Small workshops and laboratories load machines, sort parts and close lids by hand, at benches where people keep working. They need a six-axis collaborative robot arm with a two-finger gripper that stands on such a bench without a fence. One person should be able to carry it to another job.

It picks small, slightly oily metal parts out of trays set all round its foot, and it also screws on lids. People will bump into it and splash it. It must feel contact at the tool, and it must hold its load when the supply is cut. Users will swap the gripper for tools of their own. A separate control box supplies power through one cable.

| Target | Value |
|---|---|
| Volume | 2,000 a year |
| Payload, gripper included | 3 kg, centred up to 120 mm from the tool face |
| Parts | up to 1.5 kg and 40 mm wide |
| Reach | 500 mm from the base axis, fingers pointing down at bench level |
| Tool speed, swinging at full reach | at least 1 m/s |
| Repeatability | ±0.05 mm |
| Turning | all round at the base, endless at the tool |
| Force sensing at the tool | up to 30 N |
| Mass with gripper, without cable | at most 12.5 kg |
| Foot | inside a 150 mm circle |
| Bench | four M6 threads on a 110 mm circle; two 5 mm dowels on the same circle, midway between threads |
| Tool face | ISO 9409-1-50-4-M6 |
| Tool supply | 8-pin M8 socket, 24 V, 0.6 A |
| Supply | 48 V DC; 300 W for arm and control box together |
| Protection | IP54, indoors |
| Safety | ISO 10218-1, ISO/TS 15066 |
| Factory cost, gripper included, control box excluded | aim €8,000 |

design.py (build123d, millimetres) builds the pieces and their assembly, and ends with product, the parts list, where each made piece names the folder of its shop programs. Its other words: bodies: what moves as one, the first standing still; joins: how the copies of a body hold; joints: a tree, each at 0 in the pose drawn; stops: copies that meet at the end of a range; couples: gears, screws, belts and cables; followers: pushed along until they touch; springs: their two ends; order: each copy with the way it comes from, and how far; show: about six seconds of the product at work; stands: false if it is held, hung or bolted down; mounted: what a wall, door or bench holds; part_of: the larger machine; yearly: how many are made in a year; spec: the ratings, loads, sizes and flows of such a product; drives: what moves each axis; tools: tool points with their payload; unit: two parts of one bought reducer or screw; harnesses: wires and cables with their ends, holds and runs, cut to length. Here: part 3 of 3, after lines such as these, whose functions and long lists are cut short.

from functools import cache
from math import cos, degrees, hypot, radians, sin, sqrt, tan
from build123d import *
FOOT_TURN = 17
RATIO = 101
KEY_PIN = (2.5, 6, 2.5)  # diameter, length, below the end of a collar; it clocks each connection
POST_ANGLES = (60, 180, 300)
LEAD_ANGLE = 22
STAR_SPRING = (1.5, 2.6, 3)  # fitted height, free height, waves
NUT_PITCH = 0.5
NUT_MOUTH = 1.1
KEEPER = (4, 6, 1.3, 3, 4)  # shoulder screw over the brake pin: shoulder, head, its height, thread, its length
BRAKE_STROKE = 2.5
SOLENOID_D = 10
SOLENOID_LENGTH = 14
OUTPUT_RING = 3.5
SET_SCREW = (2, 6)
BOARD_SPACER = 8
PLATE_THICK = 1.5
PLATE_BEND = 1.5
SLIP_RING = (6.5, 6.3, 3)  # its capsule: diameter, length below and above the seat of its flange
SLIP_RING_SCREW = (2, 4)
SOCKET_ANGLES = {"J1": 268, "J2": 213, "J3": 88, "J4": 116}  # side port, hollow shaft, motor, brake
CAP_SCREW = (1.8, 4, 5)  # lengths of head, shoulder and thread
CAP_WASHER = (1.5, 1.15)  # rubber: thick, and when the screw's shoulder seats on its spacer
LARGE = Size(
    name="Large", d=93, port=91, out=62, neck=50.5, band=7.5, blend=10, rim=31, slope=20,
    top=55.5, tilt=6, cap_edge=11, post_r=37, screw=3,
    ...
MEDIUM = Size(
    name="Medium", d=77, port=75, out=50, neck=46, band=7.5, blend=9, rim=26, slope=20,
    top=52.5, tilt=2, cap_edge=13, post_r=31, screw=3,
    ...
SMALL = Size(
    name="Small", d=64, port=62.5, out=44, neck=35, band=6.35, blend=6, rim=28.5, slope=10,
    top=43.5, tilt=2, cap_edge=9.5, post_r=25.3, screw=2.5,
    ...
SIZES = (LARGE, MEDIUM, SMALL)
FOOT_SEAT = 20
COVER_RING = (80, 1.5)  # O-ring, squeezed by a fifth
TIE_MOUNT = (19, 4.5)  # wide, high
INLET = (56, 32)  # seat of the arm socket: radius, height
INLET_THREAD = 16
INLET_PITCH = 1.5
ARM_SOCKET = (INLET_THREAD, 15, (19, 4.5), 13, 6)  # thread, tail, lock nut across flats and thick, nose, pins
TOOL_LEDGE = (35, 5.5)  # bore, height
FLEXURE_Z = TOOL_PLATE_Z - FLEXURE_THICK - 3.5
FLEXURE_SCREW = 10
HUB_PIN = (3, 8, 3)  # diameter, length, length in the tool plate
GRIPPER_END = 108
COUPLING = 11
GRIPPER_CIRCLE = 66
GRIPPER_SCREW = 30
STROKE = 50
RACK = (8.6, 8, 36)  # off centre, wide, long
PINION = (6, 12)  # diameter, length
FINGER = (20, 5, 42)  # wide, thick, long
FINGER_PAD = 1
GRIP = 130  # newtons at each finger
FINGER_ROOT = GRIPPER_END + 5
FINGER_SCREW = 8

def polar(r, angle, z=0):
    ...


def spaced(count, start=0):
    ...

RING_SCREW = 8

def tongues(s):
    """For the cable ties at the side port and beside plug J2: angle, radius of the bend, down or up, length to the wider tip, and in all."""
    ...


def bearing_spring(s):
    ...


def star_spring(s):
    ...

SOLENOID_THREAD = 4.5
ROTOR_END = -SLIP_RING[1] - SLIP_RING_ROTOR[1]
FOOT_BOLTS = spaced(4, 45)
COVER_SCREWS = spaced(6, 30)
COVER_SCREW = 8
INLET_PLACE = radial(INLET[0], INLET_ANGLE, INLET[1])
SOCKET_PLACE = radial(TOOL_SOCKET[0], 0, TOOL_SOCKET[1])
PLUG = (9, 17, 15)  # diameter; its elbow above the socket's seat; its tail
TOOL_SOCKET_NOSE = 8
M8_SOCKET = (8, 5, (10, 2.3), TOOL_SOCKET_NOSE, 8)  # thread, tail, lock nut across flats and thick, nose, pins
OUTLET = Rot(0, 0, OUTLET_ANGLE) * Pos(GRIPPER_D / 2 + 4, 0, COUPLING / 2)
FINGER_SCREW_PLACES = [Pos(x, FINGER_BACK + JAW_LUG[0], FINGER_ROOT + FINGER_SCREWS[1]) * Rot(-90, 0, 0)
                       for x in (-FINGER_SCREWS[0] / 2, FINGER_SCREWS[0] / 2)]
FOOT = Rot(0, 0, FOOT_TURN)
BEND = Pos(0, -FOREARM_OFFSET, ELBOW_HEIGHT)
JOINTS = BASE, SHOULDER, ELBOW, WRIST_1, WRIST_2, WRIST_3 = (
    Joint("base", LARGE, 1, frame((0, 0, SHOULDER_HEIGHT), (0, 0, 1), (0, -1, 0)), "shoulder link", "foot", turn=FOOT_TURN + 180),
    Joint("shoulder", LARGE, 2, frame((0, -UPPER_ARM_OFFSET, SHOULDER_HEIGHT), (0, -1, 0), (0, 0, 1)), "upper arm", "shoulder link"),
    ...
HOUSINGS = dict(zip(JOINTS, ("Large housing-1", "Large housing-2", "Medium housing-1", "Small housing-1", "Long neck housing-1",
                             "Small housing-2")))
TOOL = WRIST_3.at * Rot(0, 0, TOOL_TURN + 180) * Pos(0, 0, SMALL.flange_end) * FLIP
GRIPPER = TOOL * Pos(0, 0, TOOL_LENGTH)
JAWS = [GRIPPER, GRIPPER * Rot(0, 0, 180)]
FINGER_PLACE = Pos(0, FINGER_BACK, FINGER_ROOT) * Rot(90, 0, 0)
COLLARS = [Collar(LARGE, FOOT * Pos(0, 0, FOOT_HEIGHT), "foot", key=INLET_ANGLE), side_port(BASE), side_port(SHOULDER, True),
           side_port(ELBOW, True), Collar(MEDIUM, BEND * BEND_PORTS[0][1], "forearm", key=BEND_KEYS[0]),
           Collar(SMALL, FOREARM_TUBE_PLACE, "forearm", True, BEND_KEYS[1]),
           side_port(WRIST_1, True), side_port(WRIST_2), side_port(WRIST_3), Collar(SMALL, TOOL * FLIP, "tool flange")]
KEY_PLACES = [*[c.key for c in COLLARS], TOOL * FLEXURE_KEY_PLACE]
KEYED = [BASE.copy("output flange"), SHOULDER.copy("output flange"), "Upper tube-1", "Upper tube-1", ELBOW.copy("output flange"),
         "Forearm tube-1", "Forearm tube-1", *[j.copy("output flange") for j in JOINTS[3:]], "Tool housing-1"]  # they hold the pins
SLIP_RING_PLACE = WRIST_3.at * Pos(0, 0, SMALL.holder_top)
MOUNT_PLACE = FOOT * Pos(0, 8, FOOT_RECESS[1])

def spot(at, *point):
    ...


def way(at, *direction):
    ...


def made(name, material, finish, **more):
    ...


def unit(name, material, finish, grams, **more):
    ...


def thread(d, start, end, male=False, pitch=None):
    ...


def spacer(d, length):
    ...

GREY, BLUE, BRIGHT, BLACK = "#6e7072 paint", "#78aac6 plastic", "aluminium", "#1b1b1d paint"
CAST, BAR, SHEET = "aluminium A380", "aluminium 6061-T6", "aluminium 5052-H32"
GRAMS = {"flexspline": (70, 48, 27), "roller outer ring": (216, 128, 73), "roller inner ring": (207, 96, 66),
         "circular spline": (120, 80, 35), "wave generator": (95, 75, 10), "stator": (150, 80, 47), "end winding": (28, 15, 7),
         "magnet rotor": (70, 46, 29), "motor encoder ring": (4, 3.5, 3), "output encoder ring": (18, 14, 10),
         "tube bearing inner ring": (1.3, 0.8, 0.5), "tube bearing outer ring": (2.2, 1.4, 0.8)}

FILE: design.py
def joint_pieces(s):
    grams = {role: row[SIZES.index(s)] for role, row in GRAMS.items()}
    gear = f"strain wave reducer, hat type size {s.gear} with crossed roller bearing {s.gear_d} mm to drawing, {RATIO} to 1"
    motor = f"frameless torque motor {s.motor} x {s.stack}, bore {s.rotor_bore}, {s.motor_torque} N m, {s.torque_constant} N m/A, 48 V"
    solenoid = f"tubular push solenoid 12 V, 2 W, pulled in by a fourfold pulse, {SOLENOID_D} x {SOLENOID_LENGTH}, stroke {BRAKE_STROKE}"
    bearing, race = {"bought": f"BEARING {s.bearing}"}, s.gear_face + s.spline_width
    race_threads = [thread(s.screw, polar(s.flange_circle / 2, a, race), polar(s.flange_circle / 2, a, race + 3 * s.screw))
                    for a in spaced(s.ring_screws)]
    clutch_spring = "wave spring {0} x {1} x {2}, free height {5}, {3} N at {4}".format(*star_spring(s), *s.star_spring, *STAR_SPRING)
    steady = "thin ball bearing {1}ZZ, {0} x {2} x {3}".format(s.tube_seat, *s.steady)
    nut_thread = (s.nut_thread, (0, 0, s.nut + NUT_MOUTH), (0, 0, s.shaft_end))
    bought = {
        "flexspline": unit(gear, "alloy steel", "grey steel", grams["flexspline"]),
        "roller outer ring": unit(gear, "bearing steel", "bright steel", grams["roller outer ring"]),
        "roller inner ring": unit(gear, "bearing steel", "bright steel", grams["roller inner ring"], threads=race_threads),
        "roller seal": unit(gear, "rubber", "black rubber", 1),
        "circular spline": unit(gear, "ductile iron", "grey steel", grams["circular spline"]),
        "wave generator": unit(gear, "alloy steel", "bright steel", grams["wave generator"]),
        "stator": unit(motor, "laminated silicon steel", "steel", grams["stator"]),
        "end winding": unit(motor, "copper, potted", "copper", grams["end winding"]),
        "magnet rotor": unit(motor, "steel ring with neodymium magnets", "nickel", grams["magnet rotor"]),
        "rear bearing inner ring": bearing, "rear bearing outer ring": bearing,
        "front bearing inner ring": bearing, "front bearing outer ring": bearing,  # the front one has rubber seals, 2RS
        "bearing spring": unit("wave spring washer {:g} x {:g} x {}, {} N".format(*bearing_spring(s), *s.wave), "spring steel",
                               "bright steel", round(0.045 * s.bearing_d * s.wave[0], 2), flexible=True),
        "star spring": unit(clutch_spring, "spring steel", "bright steel", round(0.055 * s.clutch * s.star_spring[0], 2), flexible=True),
        "tube bearing inner ring": unit(steady, "bearing steel", "bright steel", grams["tube bearing inner ring"]),
        "tube bearing outer ring": unit(steady, "bearing steel", "bright steel", grams["tube bearing outer ring"]),
        "pin keeper": unit(f"low head shoulder screw {KEEPER[0]} x {s.keeper_length}, M{KEEPER[3]}, hexagon socket", "stainless steel",
                           "stainless steel", 1.5, threads=[thread(KEEPER[3], (0, 0, 0), (0, 0, -KEEPER[4]), male=True)]),
        "shaft seal": unit("rotary shaft seal {} x {} x {}, nbr".format(*s.seal), "rubber", "black rubber", 2),
        "solenoid": unit(solenoid, "zinc steel", "zinc steel", 7, threads=[thread(s.screw, (0, 0, 0), (0, 0, -SOLENOID_THREAD))]),
        "plunger": unit(solenoid, "nickel-plated steel", "steel", 1),
        "motor encoder ring": unit(f"magnetic encoder ring {s.encoder}, bore {s.nut_hub}, motor side", "steel", "blackened steel",
                                   grams["motor encoder ring"]),
        "output encoder ring": unit(f"magnetic encoder ring {s.encoder}, bore {s.tube_seat}, absolute 18 bit", "steel", "blackened steel",
                                    grams["output encoder ring"],
                                    threads=[thread(SET_SCREW[0], *[(d / 2, 0, OUTPUT_RING / 2) for d in (s.encoder, s.tube_seat)])]),
        "set screw": {"bought": "ISO4026 M{}x{}".format(*SET_SCREW)},
        "encoder reader": unit("off-axis magnetic encoder reader, 3.3 V, SPI, surface mount", "epoxy", "black plastic", 0.1),
        "board spacer": spacer(s.screw, BOARD_SPACER), "cap spacer": spacer(s.screw, s.cap_spacer),
        "gear screw": {"bought": f"ISO4762 M{s.screw}x{s.gear_screw}"}, "flange screw": {"bought": f"ISO4762 M{s.screw}x{s.flange_screw}"},
        "solenoid screw": {"bought": f"ISO7380 M{s.screw}x5"},
        "cap screw": unit(f"pan head shoulder screw {s.cap_shoulder:g} x {CAP_SCREW[1]}, M{s.screw}, hexalobular, with nylon patch",
                          "stainless steel", "stainless steel", round(0.25 * s.screw, 1),
                          threads=[thread(s.screw, (0, 0, 0), (0, 0, -CAP_SCREW[2]), male=True)]),
        "cap washer": unit(f"sealing washer {s.cap_shoulder:g} x {s.cap_head:g} x {CAP_WASHER[0]}, EPDM", "rubber", "black rubber", 0.03),
        "ring screw": {"bought": f"ISO10642 M{s.screw}x{RING_SCREW}"}}
    return {
        **{f"{s.name} {role}": entry for role, entry in bought.items()},
        **made(f"{s.name} housing", CAST, GREY),
        **made(f"{s.name} cap", "PC-ABS", BLUE),
        **made(f"{s.name} gasket", "foam", "black rubber"),  # closed-cell EPDM
        **made(f"{s.name} band", "rubber NBR", "black rubber"),
        **made(f"{s.name} tube band", "rubber NBR", "black rubber"),
        **made(f"{s.name} slide ring", "PTFE", "white plastic", flexible=True),
        **made(f"{s.name} output flange", "aluminium 7075-T6", BRIGHT),
        **made(f"{s.name} centre tube", BAR, BRIGHT),
        **made(f"{s.name} motor shaft", "alloy steel 42CrMo4", "bright steel", threads=[thread(*nut_thread, True, NUT_PITCH)]),
        **made(f"{s.name} brake nut", "alloy steel 42CrMo4", "bright steel", threads=[thread(*nut_thread, False, NUT_PITCH)]),
        **made(f"{s.name} seal plate", BAR, BRIGHT),
        **made(f"{s.name} bearing holder", BAR, BRIGHT),
        **made(f"{s.name} upper wire bush", "acetal (POM)", "black plastic", folder=f"{s.name.lower()}_wire_bush"),
        **made(f"{s.name} lower wire bush", "acetal (POM)", "black plastic", folder=f"{s.name.lower()}_wire_bush"),
        **made(f"{s.name} wire liner", "PTFE", "white plastic"),
        **made(f"{s.name} friction washer", "phosphor bronze", "bronze"),
        **made(f"{s.name} brake star", "alloy steel 42CrMo4", "bright steel"),
        **made(f"{s.name} brake pin", "alloy steel 42CrMo4", "bright steel", folder="brake_pin"),
        **made(f"{s.name} brake spring", "spring steel", "bright steel", folder="brake_spring"),
        **made(f"{s.name} drive board", "FR4", "green"),
        **made(f"{s.name} wire plate", SHEET, BRIGHT)}


SLIP_RING_UNIT = "miniature capsule slip ring with flange, 4 circuits, 48 V, 1.5 A"
GRIPPER_UNIT = f"two-finger servo gripper, motor with rack and pinion, {STROKE} mm stroke, {GRIP} N at each finger, 24 V"
PIECES = {
    **made("Foot", BAR, BRIGHT), **made("Foot cover", SHEET, BRIGHT), **made("Upper tube", BAR, BRIGHT),
    **made("Forearm tube", BAR, BRIGHT), **made("Elbow bend", CAST, GREY), **made("Long neck housing", CAST, GREY),
    **joint_pieces(LARGE), **joint_pieces(MEDIUM), **joint_pieces(SMALL),
    **made("Tool housing", BAR, BRIGHT), **made("Sensor flexure", "aluminium 7075-T6", BRIGHT), **made("Tool plate", BAR, BRIGHT),
    **made("Sensor seal", "silicone", "light grey rubber"), **made("Tool board", "FR4", "green"), **made("Finger", BAR, BRIGHT),
    **made("Finger pad", "rubber NBR", "black rubber"), "Key pin": {"bought": "ISO2338 {}x{}".format(*KEY_PIN)},
    # The foot bolts are M6 x 30 and go 10 mm into the bench
    "Foot bolt": unit("socket cap screw M6 into the bench, drawn as far as the mounting face", "steel", "zinc steel", 7,
                      threads=[thread(6, (0, 0, 0), (0, 0, -FOOT_SEAT), male=True)], hosted=True),
    "Cover screw": {"bought": f"ISO7380 M3x{COVER_SCREW}"}, "Cover O-ring": {"bought": "ORING {}x{}".format(*COVER_RING)},
    "Tool board screw": {"bought": "ISO7380 M2.5x5"}, "Flexure screw": {"bought": f"ISO4762 M2.5x{FLEXURE_SCREW}"},
    "Hub screw": {"bought": "ISO10642 M4x12"}, "Hub pin": {"bought": "ISO2338 {}x{}".format(*HUB_PIN)},
    "Tool pin": {"bought": "ISO2338 6x10"}, "Coupling screw": {"bought": "ISO4762 M6x10"},
    "Gripper screw": {"bought": f"ISO4762 M5x{GRIPPER_SCREW}", "finish": "zinc steel"},
    "Finger screw": {"bought": f"ISO7380 M3x{FINGER_SCREW}", "finish": "zinc steel"},
    "Tie mount": unit(f"self-adhesive cable tie mount {TIE_MOUNT[0]} x {TIE_MOUNT[0]}", "PA6", "white plastic", 0.8),
    "Arm socket": unit("circular connector M16, 6 pins, sealed panel mount with hexagon lock nut and potted leads, 60 V, 5 A",
                       "brass, nickel plated", "nickel", 22,
                       threads=[thread(INLET_THREAD, (0, 0, 0), (0, 0, -ARM_SOCKET[1]), male=True, pitch=INLET_PITCH)]),
    "Tool socket": unit("circular connector M8 A, 8 pins, sealed panel mount with hexagon lock nut and potted leads, 30 V, 1.5 A",
                        "brass, nickel plated", "nickel", 5,
                        threads=[thread(8, (0, 0, 0), (0, 0, -M8_SOCKET[1]), male=True, pitch=1),
                                 thread(8, (0, 0, 2), (0, 0, TOOL_SOCKET_NOSE), male=True, pitch=1)]),
    "Tool plug": unit("angled cable plug M8 A, 8 pins, moulded", "PA6", "black plastic", 8,
                      threads=[thread(8, (0, 0, 2.5), (0, 0, TOOL_SOCKET_NOSE), pitch=1)]),
    "Slip ring stator": unit(SLIP_RING_UNIT, "PBT", "black plastic", 1),
    "Slip ring rotor": unit(SLIP_RING_UNIT, "PBT", "black plastic", 0.5),
    "Slip ring screw": {"bought": "ISO4762 M{}x{}".format(*SLIP_RING_SCREW)},
    "Strain gauges": unit("strain gauge foil, six half bridges and a reference half 1 kohm, thermistor, with leads", "polyimide",
                          "#c8781e plastic", 0.3),
    "Gripper coupling": unit("gripper coupling for ISO 9409-1-50-4-M6, 24 V, with cable", "aluminium", BLACK, 120,
                             threads=[thread(5, polar(GRIPPER_CIRCLE / 2, a, COUPLING), polar(GRIPPER_CIRCLE / 2, a, COUPLING - 9))
                                      for a in spaced(4)]),
    "Gripper body": unit(GRIPPER_UNIT, "aluminium", BLACK, 830), "Gripper jaw": unit(GRIPPER_UNIT, "steel", "grey steel", 35),
    "Gripper pinion": unit(GRIPPER_UNIT, "steel", "grey steel", 2.5)}

# ================================================================ bodies, joins and motion
BODIES = {"foot": ["Foot-1"], "shoulder link": [], "upper arm": ["Upper tube-1"], "forearm": ["Elbow bend-1", "Forearm tube-1"],
          "wrist 1 link": [], "wrist 2 link": ["Slip ring stator-1", "Slip ring screw-1", "Slip ring screw-2"]}


def numbered(name, count, first=1):
    return [f"{name}-{first + k}" for k in range(count)]


BODIES["tool flange"] = [
    "Tool housing-1", "Slip ring rotor-1", "Tool socket-1", "Tool board-1", *numbered("Tool board screw", 3), "Sensor flexure-1",
    "Strain gauges-1", *numbered("Flexure screw", 6), "Sensor seal-1", "Tool plate-1", *numbered("Hub pin", 3), *numbered("Hub screw", 3),
    "Tool pin-1", "Gripper coupling-1", *numbered("Coupling screw", 4), "Gripper body-1", *numbered("Gripper screw", 4), "Tool plug-1"]
BODIES["gripper pinion"] = ["Gripper pinion-1"]
BODIES["near finger"] = ["Gripper jaw-1", "Finger-1", "Finger pad-1", *numbered("Finger screw", 2)]
BODIES["far finger"] = ["Gripper jaw-2", "Finger-2", "Finger pad-2", *numbered("Finger screw", 2, 3)]
for joint in JOINTS:
    BODIES[joint.bodies["housing"]].append(HOUSINGS[joint])
    for side, roles in joint.places.items():
        BODIES.setdefault(joint.bodies[side], []).extend(joint.copies(*roles))
for collar in COLLARS:
    BODIES[collar.body].extend(copy for role in collar.roles for copy in collar.copies(role))
KEY_PINS = numbered("Key pin", len(KEY_PLACES))
for key_pin, body in zip(KEY_PINS, [*[c.body for c in COLLARS], "tool flange"]):
    BODIES[body].append(key_pin)


def joins(j):
    """The rear bearing locates the motor shaft both ways; the front one floats on its wave spring."""
    pairs = [("magnet rotor", "motor shaft", "glue"), ("wave generator", "motor shaft", "press"),
             ("rear bearing inner ring", "motor shaft", "press"), ("front bearing inner ring", "motor shaft", "press"),
             ("motor encoder ring", "brake nut", "glue"), ("centre tube", "output flange", "glue"), ("gasket", "cap", "glue"),
             ("bearing holder", "wire plate", "glue"), ("tube bearing outer ring", "bearing holder", "glue"),
             ("shaft seal", "seal plate", "press")]  # the seal's rubber skin is 0.2 over the size drawn
    if j is not WRIST_3:
        pairs += [("upper wire bush", "bearing holder", "press"), ("lower wire bush", "centre tube", "press")]
    return [*[[j.copy(role), HOUSINGS[j], "glue"] for role in ("stator", "rear bearing outer ring", "seal plate")],
            *[[j.copy(a), j.copy(b), how] for a, b, how in pairs],
            *[[reader, j.copy("drive board"), "solder"] for reader in j.copies("encoder reader")]]


# The controller's angles as the arm stands, and its limits each way from zero. Axis 6 is endless.
ANGLES = {BASE: -FOOT_TURN, SHOULDER: -90, ELBOW: -90, WRIST_1: -90, WRIST_2: 90}
# Each joint stores its turn count when the supply falls. If its two encoders then read another angle at the start, it was
# forced round without power, and the arm stays locked until the user has confirmed the turn.
LIMIT = 360
ELBOW_LIMIT = 160  # the drive allows 360, but from 162 on wrist 1 meets the shoulder
RANGES = {j: [side * (ELBOW_LIMIT if j is ELBOW else LIMIT) - angle for side in (-1, 1)] for j, angle in ANGLES.items()}
HOUSING_MOVES = (BASE, SHOULDER)
RACK_FEED = radians(PINION[0] / 2)  # mm for each degree


def motions(j):
    """The axis, its motor, the star that slips on the shaft when the pin catches it, the plunger, and the pin that follows it."""
    s, housing, output = j.size, j.bodies["housing"], j.bodies["output"]
    line = {"type": "hinge", "at": spot(j.at, 0, 0, 0), "axis": way(j.at, 0, 0, -1 if s is SMALL else 1)}
    stroke = {"type": "slide", "on": housing, "range": [0, BRAKE_STROKE], "at": spot(j.at, polar(s.brake_r, s.brake_angle, s.deck)),
              "axis": way(j.at, 0, 0, 1)}
    on, moves = (output, housing) if j in HOUSING_MOVES else (housing, output)
    return [{"name": j.name, **line, "on": on, "moves": moves, **({"range": RANGES[j]} if j in RANGES else {})},
            {"name": f"{j.name} rotor", **line, "on": housing, "moves": j.bodies["rotor"]},
            # 90, 55 and 22 N on two dry bronze faces, friction 0.3 to 0.45: the joints slip at 58 to 87, 30 to 45 and 10 to 16 N m.
            # The gear's drag and 0.2 mm of tolerance make that 130, 66 and 23 at most; the gears bear 191, 110 and 25 for a moment.
            {"name": f"{j.name} brake slip", **line, "on": j.bodies["rotor"], "moves": j.bodies["star"],
             "holds_by": [j.copies("friction washer")[1], j.copy("brake star")]},
            {"name": f"{j.name} solenoid", **stroke, "moves": j.bodies["plunger"]},
            {"name": f"{j.name} brake", **stroke, "moves": j.bodies["pin"]}]


# ================================================================ order of assembly
def put(copies, at, side, travel):
    return {"put": copies, "from": way(at, 0, 0, side), "travel": travel}


def key_steps(copy):
    return [put([pin], place, 1, 10) for pin, place, owner in zip(KEY_PINS, KEY_PLACES, KEYED) if owner == copy]


def joint_steps(j):
    """Motor and gear go in from the output end, the shaft on a mandrel through its bore; brake, encoders and board from the cap end.
    The wave generator enters the flexspline last, by its toothed end, and is turned as it goes."""
    def below(*roles):
        return put(j.copies(*roles), j.at, -1, 130)

    def above(*roles):
        return put(j.copies(*roles), j.at, 1, 90)

    def group(name, first, *steps):
        return {"group": f"{j.name} {name}", "steps": [{"put": j.copies(first)}, *steps]}

    lower, *upper = j.copies("encoder reader")
    under_star, over_star = (put([washer], j.at, 1, 90) for washer in j.copies("friction washer"))
    if j is WRIST_3:  # the slip ring's plug passes the tube, so the ring is changed with only the cap and the tool flange off
        wire_way = [put(["Slip ring stator-1", "Slip ring rotor-1"], j.at, 1, 60), put(numbered("Slip ring screw", 2), j.at, 1, 30)]
    else:
        wire_way = [below("lower wire bush"), put(j.copies("wire liner"), j.at, 1, 130), above("upper wire bush")]
    return [
        group("shaft", "motor shaft", above("magnet rotor"), above("rear bearing inner ring", "rear bearing outer ring")),
        group("seal", "seal plate", below("shaft seal")),
        group("nut", "brake nut", above("motor encoder ring")),
        group("output", "output flange", below("centre tube"), *key_steps(j.copy("output flange")), above("bearing spring")),
        group("board", "drive board", put([lower], j.at, -1, 10), put(upper, j.at, 1, 10)),
        group("plate", "wire plate", below("solenoid", "plunger"), above("solenoid screw"), above("bearing holder"),
              below("tube bearing inner ring", "tube bearing outer ring")),
        group("cap", "cap", put(j.copies("gasket"), j.at, -1, 20)),
        {"group": f"{j.name} joint", "steps": [
            {"put": [HOUSINGS[j]]}, below("stator", "end winding"), put([f"@{j.name} shaft"], j.at, -1, 130),
            put([f"@{j.name} seal"], j.at, -1, 130), under_star, above("brake star"), over_star, above("star spring"),
            put([f"@{j.name} nut"], j.at, 1, 90),
            below("flexspline", "roller outer ring", "roller inner ring", "roller seal", "circular spline"), below("gear screw"),
            below("wave generator"),
            below("front bearing inner ring", "front bearing outer ring"), put([f"@{j.name} output"], j.at, -1, 130), below("flange screw"),
            above("brake spring"), above("brake pin"), above("pin keeper"), put([f"@{j.name} board"], j.at, 1, 90), above("board spacer"),
            above("output encoder ring"), put(j.copies("set screw"), j.roles["set screw"][0], 1, 12),
            put([f"@{j.name} plate"], j.at, 1, 90), above("cap spacer"), *wire_way]}]


def connect(c, copies, side):
    """Push on the next piece, drive the radial screws, and cover them. Each band waits on the piece before"""
    screws = [put([copy], place, 1, 12) for copy, place in zip(c.copies("ring screw"), c.roles["ring screw"])]
    covers = [{"put": c.copies(role), "in_place": "opened"} for role in c.roles if role != "ring screw"]
    return [put(copies, c.at, side, 25), *screws, *covers]


def close(j):
    return [put(copies, j.at, 1, 45) for copies in ([f"@{j.name} cap"], j.copies("cap washer"), j.copies("cap screw"))]


CHAIN = [(["@base joint"], 1), (["@shoulder joint"], 1), (["@upper tube"], 1), (["@elbow joint"], -1), (["Elbow bend-1"], -1),
         (["@forearm tube"], 1), (["@wrist 1 joint"], -1), (["@wrist 2 joint"], -1), (["@wrist 3 joint"], -1), (["@tool flange"], -1)]

ORDER = [
    *[step for j in JOINTS for step in joint_steps(j)],
    *[{"group": name.lower(), "steps": [{"put": [f"{name}-1"]}, *key_steps(f"{name}-1")]} for name in ("Upper tube", "Forearm tube")],
    {"group": "force sensor", "steps": [{"put": ["Sensor flexure-1"]}, put(["Strain gauges-1"], TOOL, -1, 10)]},
    {"group": "tool flange", "steps": [
        {"put": ["Tool housing-1"]}, put(["Tool socket-1"], TOOL * SOCKET_PLACE, 1, 15), *key_steps("Tool housing-1"),
        *[put(copies, TOOL, 1, 40) for copies in (["Tool board-1"], numbered("Tool board screw", 3), ["@force sensor"],
                                                  numbered("Flexure screw", 6), numbered("Hub pin", 3), ["Sensor seal-1"],
                                                  ["Tool plate-1"], numbered("Hub screw", 3))]]},
    {"group": "cover", "steps": [{"put": ["Foot cover-1"]}, put(["Tie mount-1"], FOOT, 1, 10)]},
    {"put": ["Foot-1"]}, put(["Arm socket-1"], FOOT * INLET_PLACE, 1, 30), *connect(COLLARS[0], *CHAIN[0]),
    put(["Cover O-ring-1"], FOOT, -1, 10), put(["@cover"], FOOT, -1, 15), put(numbered("Cover screw", len(COVER_SCREWS)), FOOT, -1, 15),
    *[{"put": [copy], "path": [way(FOOT, 0, 0, FOOT_SEAT + 12), way(FOOT, polar(40, a))]}
      for copy, a in zip(numbered("Foot bolt", 4), FOOT_BOLTS)],
    *[step for c, link in zip(COLLARS[1:], CHAIN[1:]) for step in connect(c, *link)],
    *[step for j in JOINTS for step in close(j)],
    *[put(copies, TOOL, 1, 120) for copies in (["Tool pin-1"], ["Gripper coupling-1"], numbered("Coupling screw", 4),
                                               ["Gripper body-1", "Gripper pinion-1", *numbered("Gripper jaw", 2)], numbered("Finger", 2))],
    *[put([f"Finger pad-{k + 1}"], jaw * FINGER_PLACE, 1, 10) for k, jaw in enumerate(JAWS)],
    *[{"put": [copy], "path": [way(GRIPPER, 0, 0, GRIPPER_SCREW + 0.3), way(GRIPPER, polar(20, a))]}
      for copy, a in zip(numbered("Gripper screw", 4), spaced(4))],
    *[put(numbered("Finger screw", 2, 1 + 2 * k), jaw * FINGER_SCREW_PLACES[0], 1, 15) for k, jaw in enumerate(JAWS)],
    put(["Tool plug-1"], TOOL * SOCKET_PLACE, 1, 15)]

# ================================================================ wiring
BUS_PLUG = "PHD 8"
WRIST_INLET = "PHD 10"  # J1 of the wrists: its plug doesn't go into J2, which lies behind the fuses
BUS = ("+48V", "+48V", "GND", "GND", "A", "B")  # on the wrists' J2, pins 7 and 8 are the tool's fused supply
TOOL_BUS = {"+48V": 7, "GND": 8, "A": 5, "B": 6}  # the slip ring's circuits, and their pins on J2
ARM_WIRE, WRIST_WIRE = "AWG24 PTFE flex", "AWG26 PTFE flex"
WRIST_FUSE, TOOL_FUSE = 4, 1  # amps
TOOL_INLET = ("SH 4", 12, 180)  # for the slip ring, on the back of the tool board, outside the force sensor: radius, angle
TOOL_PLUGS = (("GH 8", 17, 120), ("SH 10", 17, 228))  # tool socket, gauges
TOOL_PINS = {"TOOL_A": "white", "TOOL_B": "brown", "DI1": "green", "DI0": "yellow", "+24V": "grey", "DO1": "pink", "DO0": "blue",
             "GND": "red"}
GAUGE_PINS = {"GAUGES": "red", "F1": "white", "F2": "brown", "F3": "green", "F4": "yellow", "F5": "grey", "F6": "blue", "HALF": "violet",
              "HEAT": "orange", "GND": "black"}
BUS_COLOURS = {"+48V": "red", "GND": "black", "A": "white", "B": "grey"}


def plug(j, ref, **more):
    return {"board": j.copy("drive board"), "ref": ref, **more}


def leads(copy, at, point, out, row, pitch):
    return {"on": copy, "by": "lead", "at": spot(at, *point), "out": way(at, *out), "row": way(at, *row), "pitch": pitch}


def bus_wires(size, amps, nets=BUS, supply="+48V"):
    """Supply and RS-485 pair; "supply" names the plus at both ends, where it leaves a board behind a fuse."""
    pins = nets.values() if isinstance(nets, dict) else range(1, len(nets) + 1)
    return [[supply if net == "+48V" else net, f"a.{pin}", f"b.{k}", f"{size} {BUS_COLOURS[net]}",
             0.05 if net in ("A", "B") else amps / list(nets).count(net)] for k, (net, pin) in enumerate(zip(nets, pins), 1)]


TIED = "each is tied beside its own header"


def through_shaft(j):
    """From plug J2 to its tie and down the centre tube, where the wires twist. They are threaded, pinned and tested on the bench,
    and stay with their joint: the arm parts at the plug on their other end."""
    s, angle = j.size, SOCKET_ANGLES["J2"]
    r = tongues(s)[1][1] + PLATE_BEND + PLATE_THICK + (1.7 if s is SMALL else 2.1)
    tie = {"tie": j.copy("wire plate"), "at": spot(j.at, *polar(r, angle, s.plate_top + s.tie)), "along": way(j.at, 0, 0, 1)}
    arch = polar(r / 2, angle, s.plate_top + s.tie + 8)
    return (plug(j, "J2", fitted_in_place=True, keyed=TIED), tie, [],
            [spot(j.at, *arch), spot(j.at, 0, 0, s.holder_top), spot(j.at, 0, 0, s.hub_end + 2)])


def through_port(j, last=None):
    """From plug J1 to the tie on the wire plate's tongue, and out through the side port; plugged once the link's last joint is on."""
    s, after = j.size, f"@{(last or j).name} joint"
    x = s.tongue + PLATE_BEND + PLATE_THICK + (1.7 if j in (WRIST_2, WRIST_3) else 2.1)
    tie = {"tie": j.copy("wire plate"), "at": spot(j.at, x, 0, s.plate - 3), "along": way(j.at, 0, 0, -1), "after": after}
    arch = (x / 2 - 2, 2 - s.socket_r / 2, s.plate_top + 1 + s.socket_r / 2)
    return plug(j, "J1", keyed=TIED, after=after), tie, [spot(j.at, *arch)], [spot(j.at, x + 3, 0, 3)]


def link_wires(name, after, first, second, between, lengths, wires, cover="twisted"):
    """Supply and bus from one board to the next; each end is a plug, its tie, and the points before and after the tie."""
    (a, tie_a, near_a, far_a), (b, tie_b, near_b, far_b) = first, second
    via = ["a", lengths[0], *near_a, "tie a", lengths[1], *far_a, *between, *far_b[::-1], "tie b", lengths[2], *near_b, "b"]
    return {"name": name, "after": after, "ends": {"a": a, "b": b}, "holds": {"tie a": tie_a, "tie b": tie_b},
            "runs": [{"via": via, "cover": cover}], "wires": wires}


def short_wires(name, after, a, b, length, points, wires):
    return {"name": name, "after": after, "ends": {"a": a, "b": b}, "runs": [["a", length, *points, "b"]], "wires": wires}


def pin_wires(colours, size, amps):
    return [[net, f"a.{k}", f"b.{k}", f"{size} {colour}", amps] for k, (net, colour) in enumerate(colours.items(), 1)]


def on_bench(j):
    """The last step of a joint, before it goes on the arm."""
    return "Slip ring screw-2" if j is WRIST_3 else j.copy("upper wire bush")


LEAD_LENGTHS = {LARGE: (88, 23), MEDIUM: (78, 15), SMALL: (72, 12)}  # motor, brake


def joint_wires(j):
    s = j.size
    winding, solenoid = j.at * Rot(0, 0, LEAD_ANGLE), j.at * Rot(0, 0, s.brake_angle)
    motor = leads(j.copy("end winding"), winding, (s.motor / 2 - 2, 0, s.stack_top + s.winding / 2), (1, 0, 0), (0, 1, 0), 1.4)
    brake = leads(j.copy("solenoid"), solenoid, (s.brake_r, 0.7 - SOLENOID_D / 2, s.plate), (0, 0, 1), (1, 0, 0), 1)
    rise = [spot(winding, s.motor / 2 + 6, 0, z) for z in (s.star, s.plate)]
    arch = spot(j.at, *polar(s.post_r - 9, POST_ANGLES[0], s.spacer_top + 1))
    return [short_wires(f"{j.name} motor leads", on_bench(j), motor, plug(j, "J3", fitted_in_place=True), LEAD_LENGTHS[s][0],
                        [*rise, arch], pin_wires({"U": "red", "V": "white", "W": "black"}, s.motor_wire, s.amps)),
            short_wires(f"{j.name} brake leads", on_bench(j), brake, plug(j, "J4"), LEAD_LENGTHS[s][1], [],
                        pin_wires({"+48V": "red", "BRAKE": "blue"}, "AWG28 PTFE", 0.17))]


def inline(side, mate, **more):
    """One half of the plug pair in the foot."""
    return {"by": "Micro-Fit 2x3", "at": spot(FOOT, -20, 6, INLET[1]), "out": way(FOOT, 0, side, 0), "row": way(FOOT, 1, 0, 0),
            "mates": mate, **more}


# The pair is joined through the open underside, and the wires are tied to the cover while it is held off.
TO_FOOT = (inline(-1, "inlet leads.b", after="@base joint"),
           {"tie": "Tie mount-1", "at": spot(MOUNT_PLACE, 0, 0, TIE_MOUNT[1] + 2.1), "along": way(FOOT, 0, -1, 0), "after": "Tie mount-1"},
           [spot(FOOT, -10, -24, 22)], [spot(MOUNT_PLACE, 0, 16, 25)])

# Rails: 48 V, 5.2 A from the control box by the arm socket, then from board to board beside the RS-485 pair;
#   12 V, 0.5 A and twice 3.3 V made on each drive board; 0, 12 or 24 V, 5 V and twice 3.3 V made on the tool board.
#   Mains, brake resistor and a 6 A trip are in the control box; the cable's screen earths the foot by the socket's shell.
#   The box raises the rail in 0.1 s, so the boards' 1 mF charge with 0.5 A.
#   The controller slows a move that would draw more than the amps listed here, so not all axes have full torque and speed at once.
#   Each wrist board passes the rail on through a 4 A fuse, and to the slip ring through one of 1 A.
# Links: three twisted pairs of fine-stranded PTFE wire, A with B and each plus with a ground. The last tie of a link is closed
#   with its axis at the controller's zero, so the wires twist one turn each way. They slide in liner and bushes, which they fill
#   by less than half. Less what their bends take, that is 348 degrees in a wrist and 337 in the shoulder: 2500 and 1800 a metre
#   from tie to tie, or 3900 and 3030 if the 89 and 111 mm of bore take it all; the wires bear 3950 and 3440.
# Motors: three half bridges on the joint's own drive board, by the motor leads to J3; 6.4, 4.5 and 3.6 A give the rated torques.
# Brakes: two low-side switches in series on the same board, by the brake leads to J4; 48 V, 0.67 A for 0.1 s pull a solenoid in,
#   and a quarter of that holds it. They engage without power.
# Encoders: three readers soldered to each drive board. The first processor has the motor's; the second takes the mean of two
#   that face each other across the output ring, so a sideways shift of that ring does not read as a turn.
# Force sensor: six half bridges and their reference, by the gauge leads to the converter on the tool board, read 500 times a second.
#   The board feeds them 2.8 V, through a resistor from its analogue 3.3 V.
# Gripper: 24 V, 0.6 A (2 A for a second) and RS-485 from the tool board, by the tool socket; the tool board is fed through the
#   slip ring. Its processor reads that current by a shunt, and switches the supply off within 1 ms above 2.5 A, or after
#   a second above 0.7 A. The socket's two outputs only sink
# The stop button is on the pendant; the control box slows the arm, then cuts the 48 V, which drops all brakes.
HARNESSES = [
    short_wires("inlet leads", "Arm socket-1",
                leads("Arm socket-1", FOOT * INLET_PLACE, (0, 0, -ARM_SOCKET[1]), (0, 0, -1), (0, 1, 0), 2),
                inline(1, "base wires.b", fitted_in_place=True), 40, [], bus_wires(ARM_WIRE, 5.2)),
    link_wires("base wires", on_bench(BASE), through_shaft(BASE), TO_FOOT, [], [11, 270, 70], bus_wires(ARM_WIRE, 5.2)),
    link_wires("shoulder wires", on_bench(SHOULDER), through_shaft(SHOULDER), through_port(BASE, SHOULDER), [], [11, 185, 75],
               bus_wires(ARM_WIRE, 5.2)),
    link_wires("upper arm wires", "@elbow joint", through_port(SHOULDER, ELBOW), through_port(ELBOW), [], [75, 230, 65],
               bus_wires(ARM_WIRE, 5.2)),
    link_wires("forearm wires", on_bench(ELBOW), through_shaft(ELBOW), through_port(WRIST_1), [spot(BEND, 12, -10, 0)], [8.5, 365, 55],
               bus_wires(ARM_WIRE, 5.2)),
    link_wires("wrist 1 wires", on_bench(WRIST_1), through_shaft(WRIST_1), through_port(WRIST_2), [], [7.5, 160, 55],
               bus_wires(WRIST_WIRE, 3.5, supply="+48V_ON>+48V")),
    link_wires("wrist 2 wires", on_bench(WRIST_2), through_shaft(WRIST_2), through_port(WRIST_3), [], [7.5, 138, 55],
               bus_wires(WRIST_WIRE, 2.7, supply="+48V_ON>+48V")),
    short_wires("slip ring leads", on_bench(WRIST_3), plug(WRIST_3, "J2", fitted_in_place=True),
                leads("Slip ring stator-1", SLIP_RING_PLACE, (0, 0, SLIP_RING[2]), (0, 0, 1), polar(1, SOCKET_ANGLES["J2"] + 90), 1),
                34, [], bus_wires("AWG28 PTFE", 0.4, TOOL_BUS, "+48V_TOOL")),
    # Plugged while the tool flange is held off; the slack lies in a loop behind the tool board, and all of it turns with the rotor.
    short_wires("slip ring rotor leads", "@wrist 3 joint", {"board": "Tool board-1", "ref": "J1"},
                leads("Slip ring rotor-1", SLIP_RING_PLACE, (0, 0, ROTOR_END), (0, 0, -1), (0, 1, 0), 1), 128,
                [*[spot(TOOL, *polar(TOOL_INLET[1], TOOL_INLET[2] + a, TOOL_LEDGE[1] - 2.4)) for a in (70, 130, 190)], spot(TOOL, 0, 0, 2)],
                bus_wires("AWG28 PTFE", 0.4, list(TOOL_BUS))),
    short_wires("tool socket wires", "Tool board screw-3", {"board": "Tool board-1", "ref": "J2", "fitted_in_place": True},
                leads("Tool socket-1", TOOL * SOCKET_PLACE, (0, 0, -M8_SOCKET[1]), (0, 0, -1), (0, 1, 0), 0.8), 45, [],
                pin_wires(TOOL_PINS, "AWG30 PTFE", 0.6)),
    short_wires("gauge leads", "Tool board screw-3", {"board": "Tool board-1", "ref": "J3"},
                leads("Strain gauges-1", TOOL, (12, -2, FLEXURE_Z - 1.4), (0, -1, 0), (1, 0, 0), 0.8), 70, [],
                pin_wires(GAUGE_PINS, "AWG32 PTFE", 0.02)),
    {"name": "gripper cable", "after": "Tool plug-1", "runs": [["a", 46, "b"]],
     "ends": {"a": {"on": "Tool socket-1", "drawn": "Tool plug-1", "by": "M8 8", "at": spot(TOOL * SOCKET_PLACE, PLUG[2], 0, PLUG[1] - 1),
                    "out": way(TOOL * SOCKET_PLACE, 1, 0, 0)},
              "b": {"on": "Gripper coupling-1", "by": "mould", "at": spot(GRIPPER * OUTLET, 0, 7, 0),
                    "out": way(GRIPPER * OUTLET, 0, 1, 0)}},
     "cables": [{"kind": "4x0.14 cable", "d": 3.8, "from": "a", "to": "b",
                 "cores": [[net, str(list(TOOL_PINS).index(net) + 1), str(k), TOOL_PINS[net], 0.6]
                           for k, net in enumerate(("+24V", "GND", "TOOL_A", "TOOL_B"), 1)]}]},
    *[harness for j in JOINTS for harness in joint_wires(j)]]

product = {
    "name": "Six-axis collaborative robot arm, 3 kg, with two-finger gripper",
    "yearly": 2000,
    "pieces": PIECES,
    "bodies": BODIES,
    "joins": [*[join for j in JOINTS for join in joins(j)],
              ["Strain gauges-1", "Sensor flexure-1", "glue"], ["Tie mount-1", "Foot cover-1", "glue"],
              *[[pin, owner, "press"] for pin, owner in zip(KEY_PINS, KEYED)],
              *[[f"Finger pad-{k}", f"Finger-{k}", "glue"] for k in (1, 2)]],
    "joints": [*[motions(j)[0] for j in JOINTS],
               *[{"name": name, "type": "slide", "on": "tool flange", "moves": name, "at": spot(jaw, RACK[0], 10, GRIPPER_END - 6),
                  "axis": way(jaw, 0, -1, 0), "range": [0, STROKE / 2]} for name, jaw in zip(("near finger", "far finger"), JAWS)],
               {"name": "gripper pinion", "type": "hinge", "on": "tool flange", "moves": "gripper pinion",
                "at": spot(GRIPPER, 0, 0, GRIPPER_END - 6), "axis": way(GRIPPER, 0, 0, -1)},
               *[motion for j in JOINTS for motion in motions(j)[1:]]],
    "stops": [*[{"joint": f"{j.name} solenoid", "at": end, "between": j.copies("plunger", "solenoid")} for j in JOINTS
                for end in (0, BRAKE_STROKE)],
              *[{"joint": name, "at": end, "between": [f"Gripper jaw-{k + 1}", "Gripper body-1"]}
                for k, name in enumerate(("near finger", "far finger")) for end in (0, STROKE / 2)]],
    "couples": [*[{"follows": f"{j.name} rotor", "drive": j.name, "ratio": -RATIO if j in HOUSING_MOVES else RATIO,
                   "between": j.copies("wave generator", "circular spline"), "unit": True} for j in JOINTS],
                {"follows": "gripper pinion", "drive": "near finger", "ratio": 1 / RACK_FEED,
                 "between": ["Gripper pinion-1", "Gripper jaw-1"], "unit": True},
                {"follows": "far finger", "drive": "gripper pinion", "ratio": RACK_FEED, "between": ["Gripper jaw-2", "Gripper pinion-1"],
                 "unit": True}],
    "followers": [{"joint": f"{j.name} brake", "between": j.copies("brake pin", "plunger"), "toward": 1} for j in JOINTS],
    "springs": [{"copy": j.copy("brake spring"),
                 "from": [j.bodies["housing"], spot(j.roles["brake spring"][0], 0, 0, 0)],
                 "to": [j.bodies["pin"], spot(j.roles["brake pin"][0], 0, 0, 0)]} for j in JOINTS],
    "drives": [*[{"joint": j.name, "by": j.copies("stator", "magnet rotor"), "rated": j.size.rated, "peak": j.size.peak,
                  "speed": j.size.speed, "brake": True} for j in JOINTS],
               {"joint": "near finger", "by": ["Gripper body-1", "Gripper jaw-1"], "rated": 2 * GRIP, "peak": 2 * GRIP, "speed": 75,
                "brake": True},
               *[{"joint": f"{j.name} solenoid", "by": j.copies("solenoid", "plunger"), "rated": 1, "peak": 2, "speed": 100}
                 for j in JOINTS]],
    # The gripper counts against the payload.
    "tools": [{"on": "Tool plate-1", "at": spot(GRIPPER, 0, 0, 0), "payload_kg": 3}],
    "harnesses": HARNESSES,
    "order": ORDER,
    "show": [{"move": {"shoulder": -14, "elbow": -4, "wrist 1": 18}, "seconds": 1},
             {"move": {"near finger": 15}, "seconds": 0.4},
             {"move": {"base": -35, "shoulder": 15, "elbow": 15, "wrist 1": 20, "wrist 2": -50, "wrist 3": 90}, "seconds": 1.4},
             {"move": {"base": -80, "shoulder": -28, "elbow": 14, "wrist 1": 14, "wrist 2": 0, "wrist 3": 180}, "seconds": 1.4},
             {"move": {"near finger": 0}, "seconds": 0.4},
             {"move": {"base": 0, "shoulder": 0, "elbow": 0, "wrist 1": 0, "wrist 3": 0}, "seconds": 1.5}],
    "stands": False,
    "mounted": ["Foot-1"],
    "part_of": "robot work cell",
    # The watts are those of arm and control box together
    "spec": {"grams": 11100, "volts": 48, "watts": 300, "ip": 54, "mates": [["Foot-1", "PCD 110"], ["Tool plate-1", "PCD 50"]],
             "loads": [*[{"joint": j.name, "newton_metres": j.size.peak} for j in JOINTS],
                       {"on": "Tool plate-1", "newtons": 30, "way": [0, 0, -1], "at": spot(GRIPPER, 0, 0, 0)},
                       {"on": "Finger-1", "newtons": GRIP, "way": way(GRIPPER, 0, 1, 0),
                        "at": spot(GRIPPER, 0, STROKE / 2 + FINGER_PAD, FINGER_ROOT + FINGER[2] - 3)}]},
}
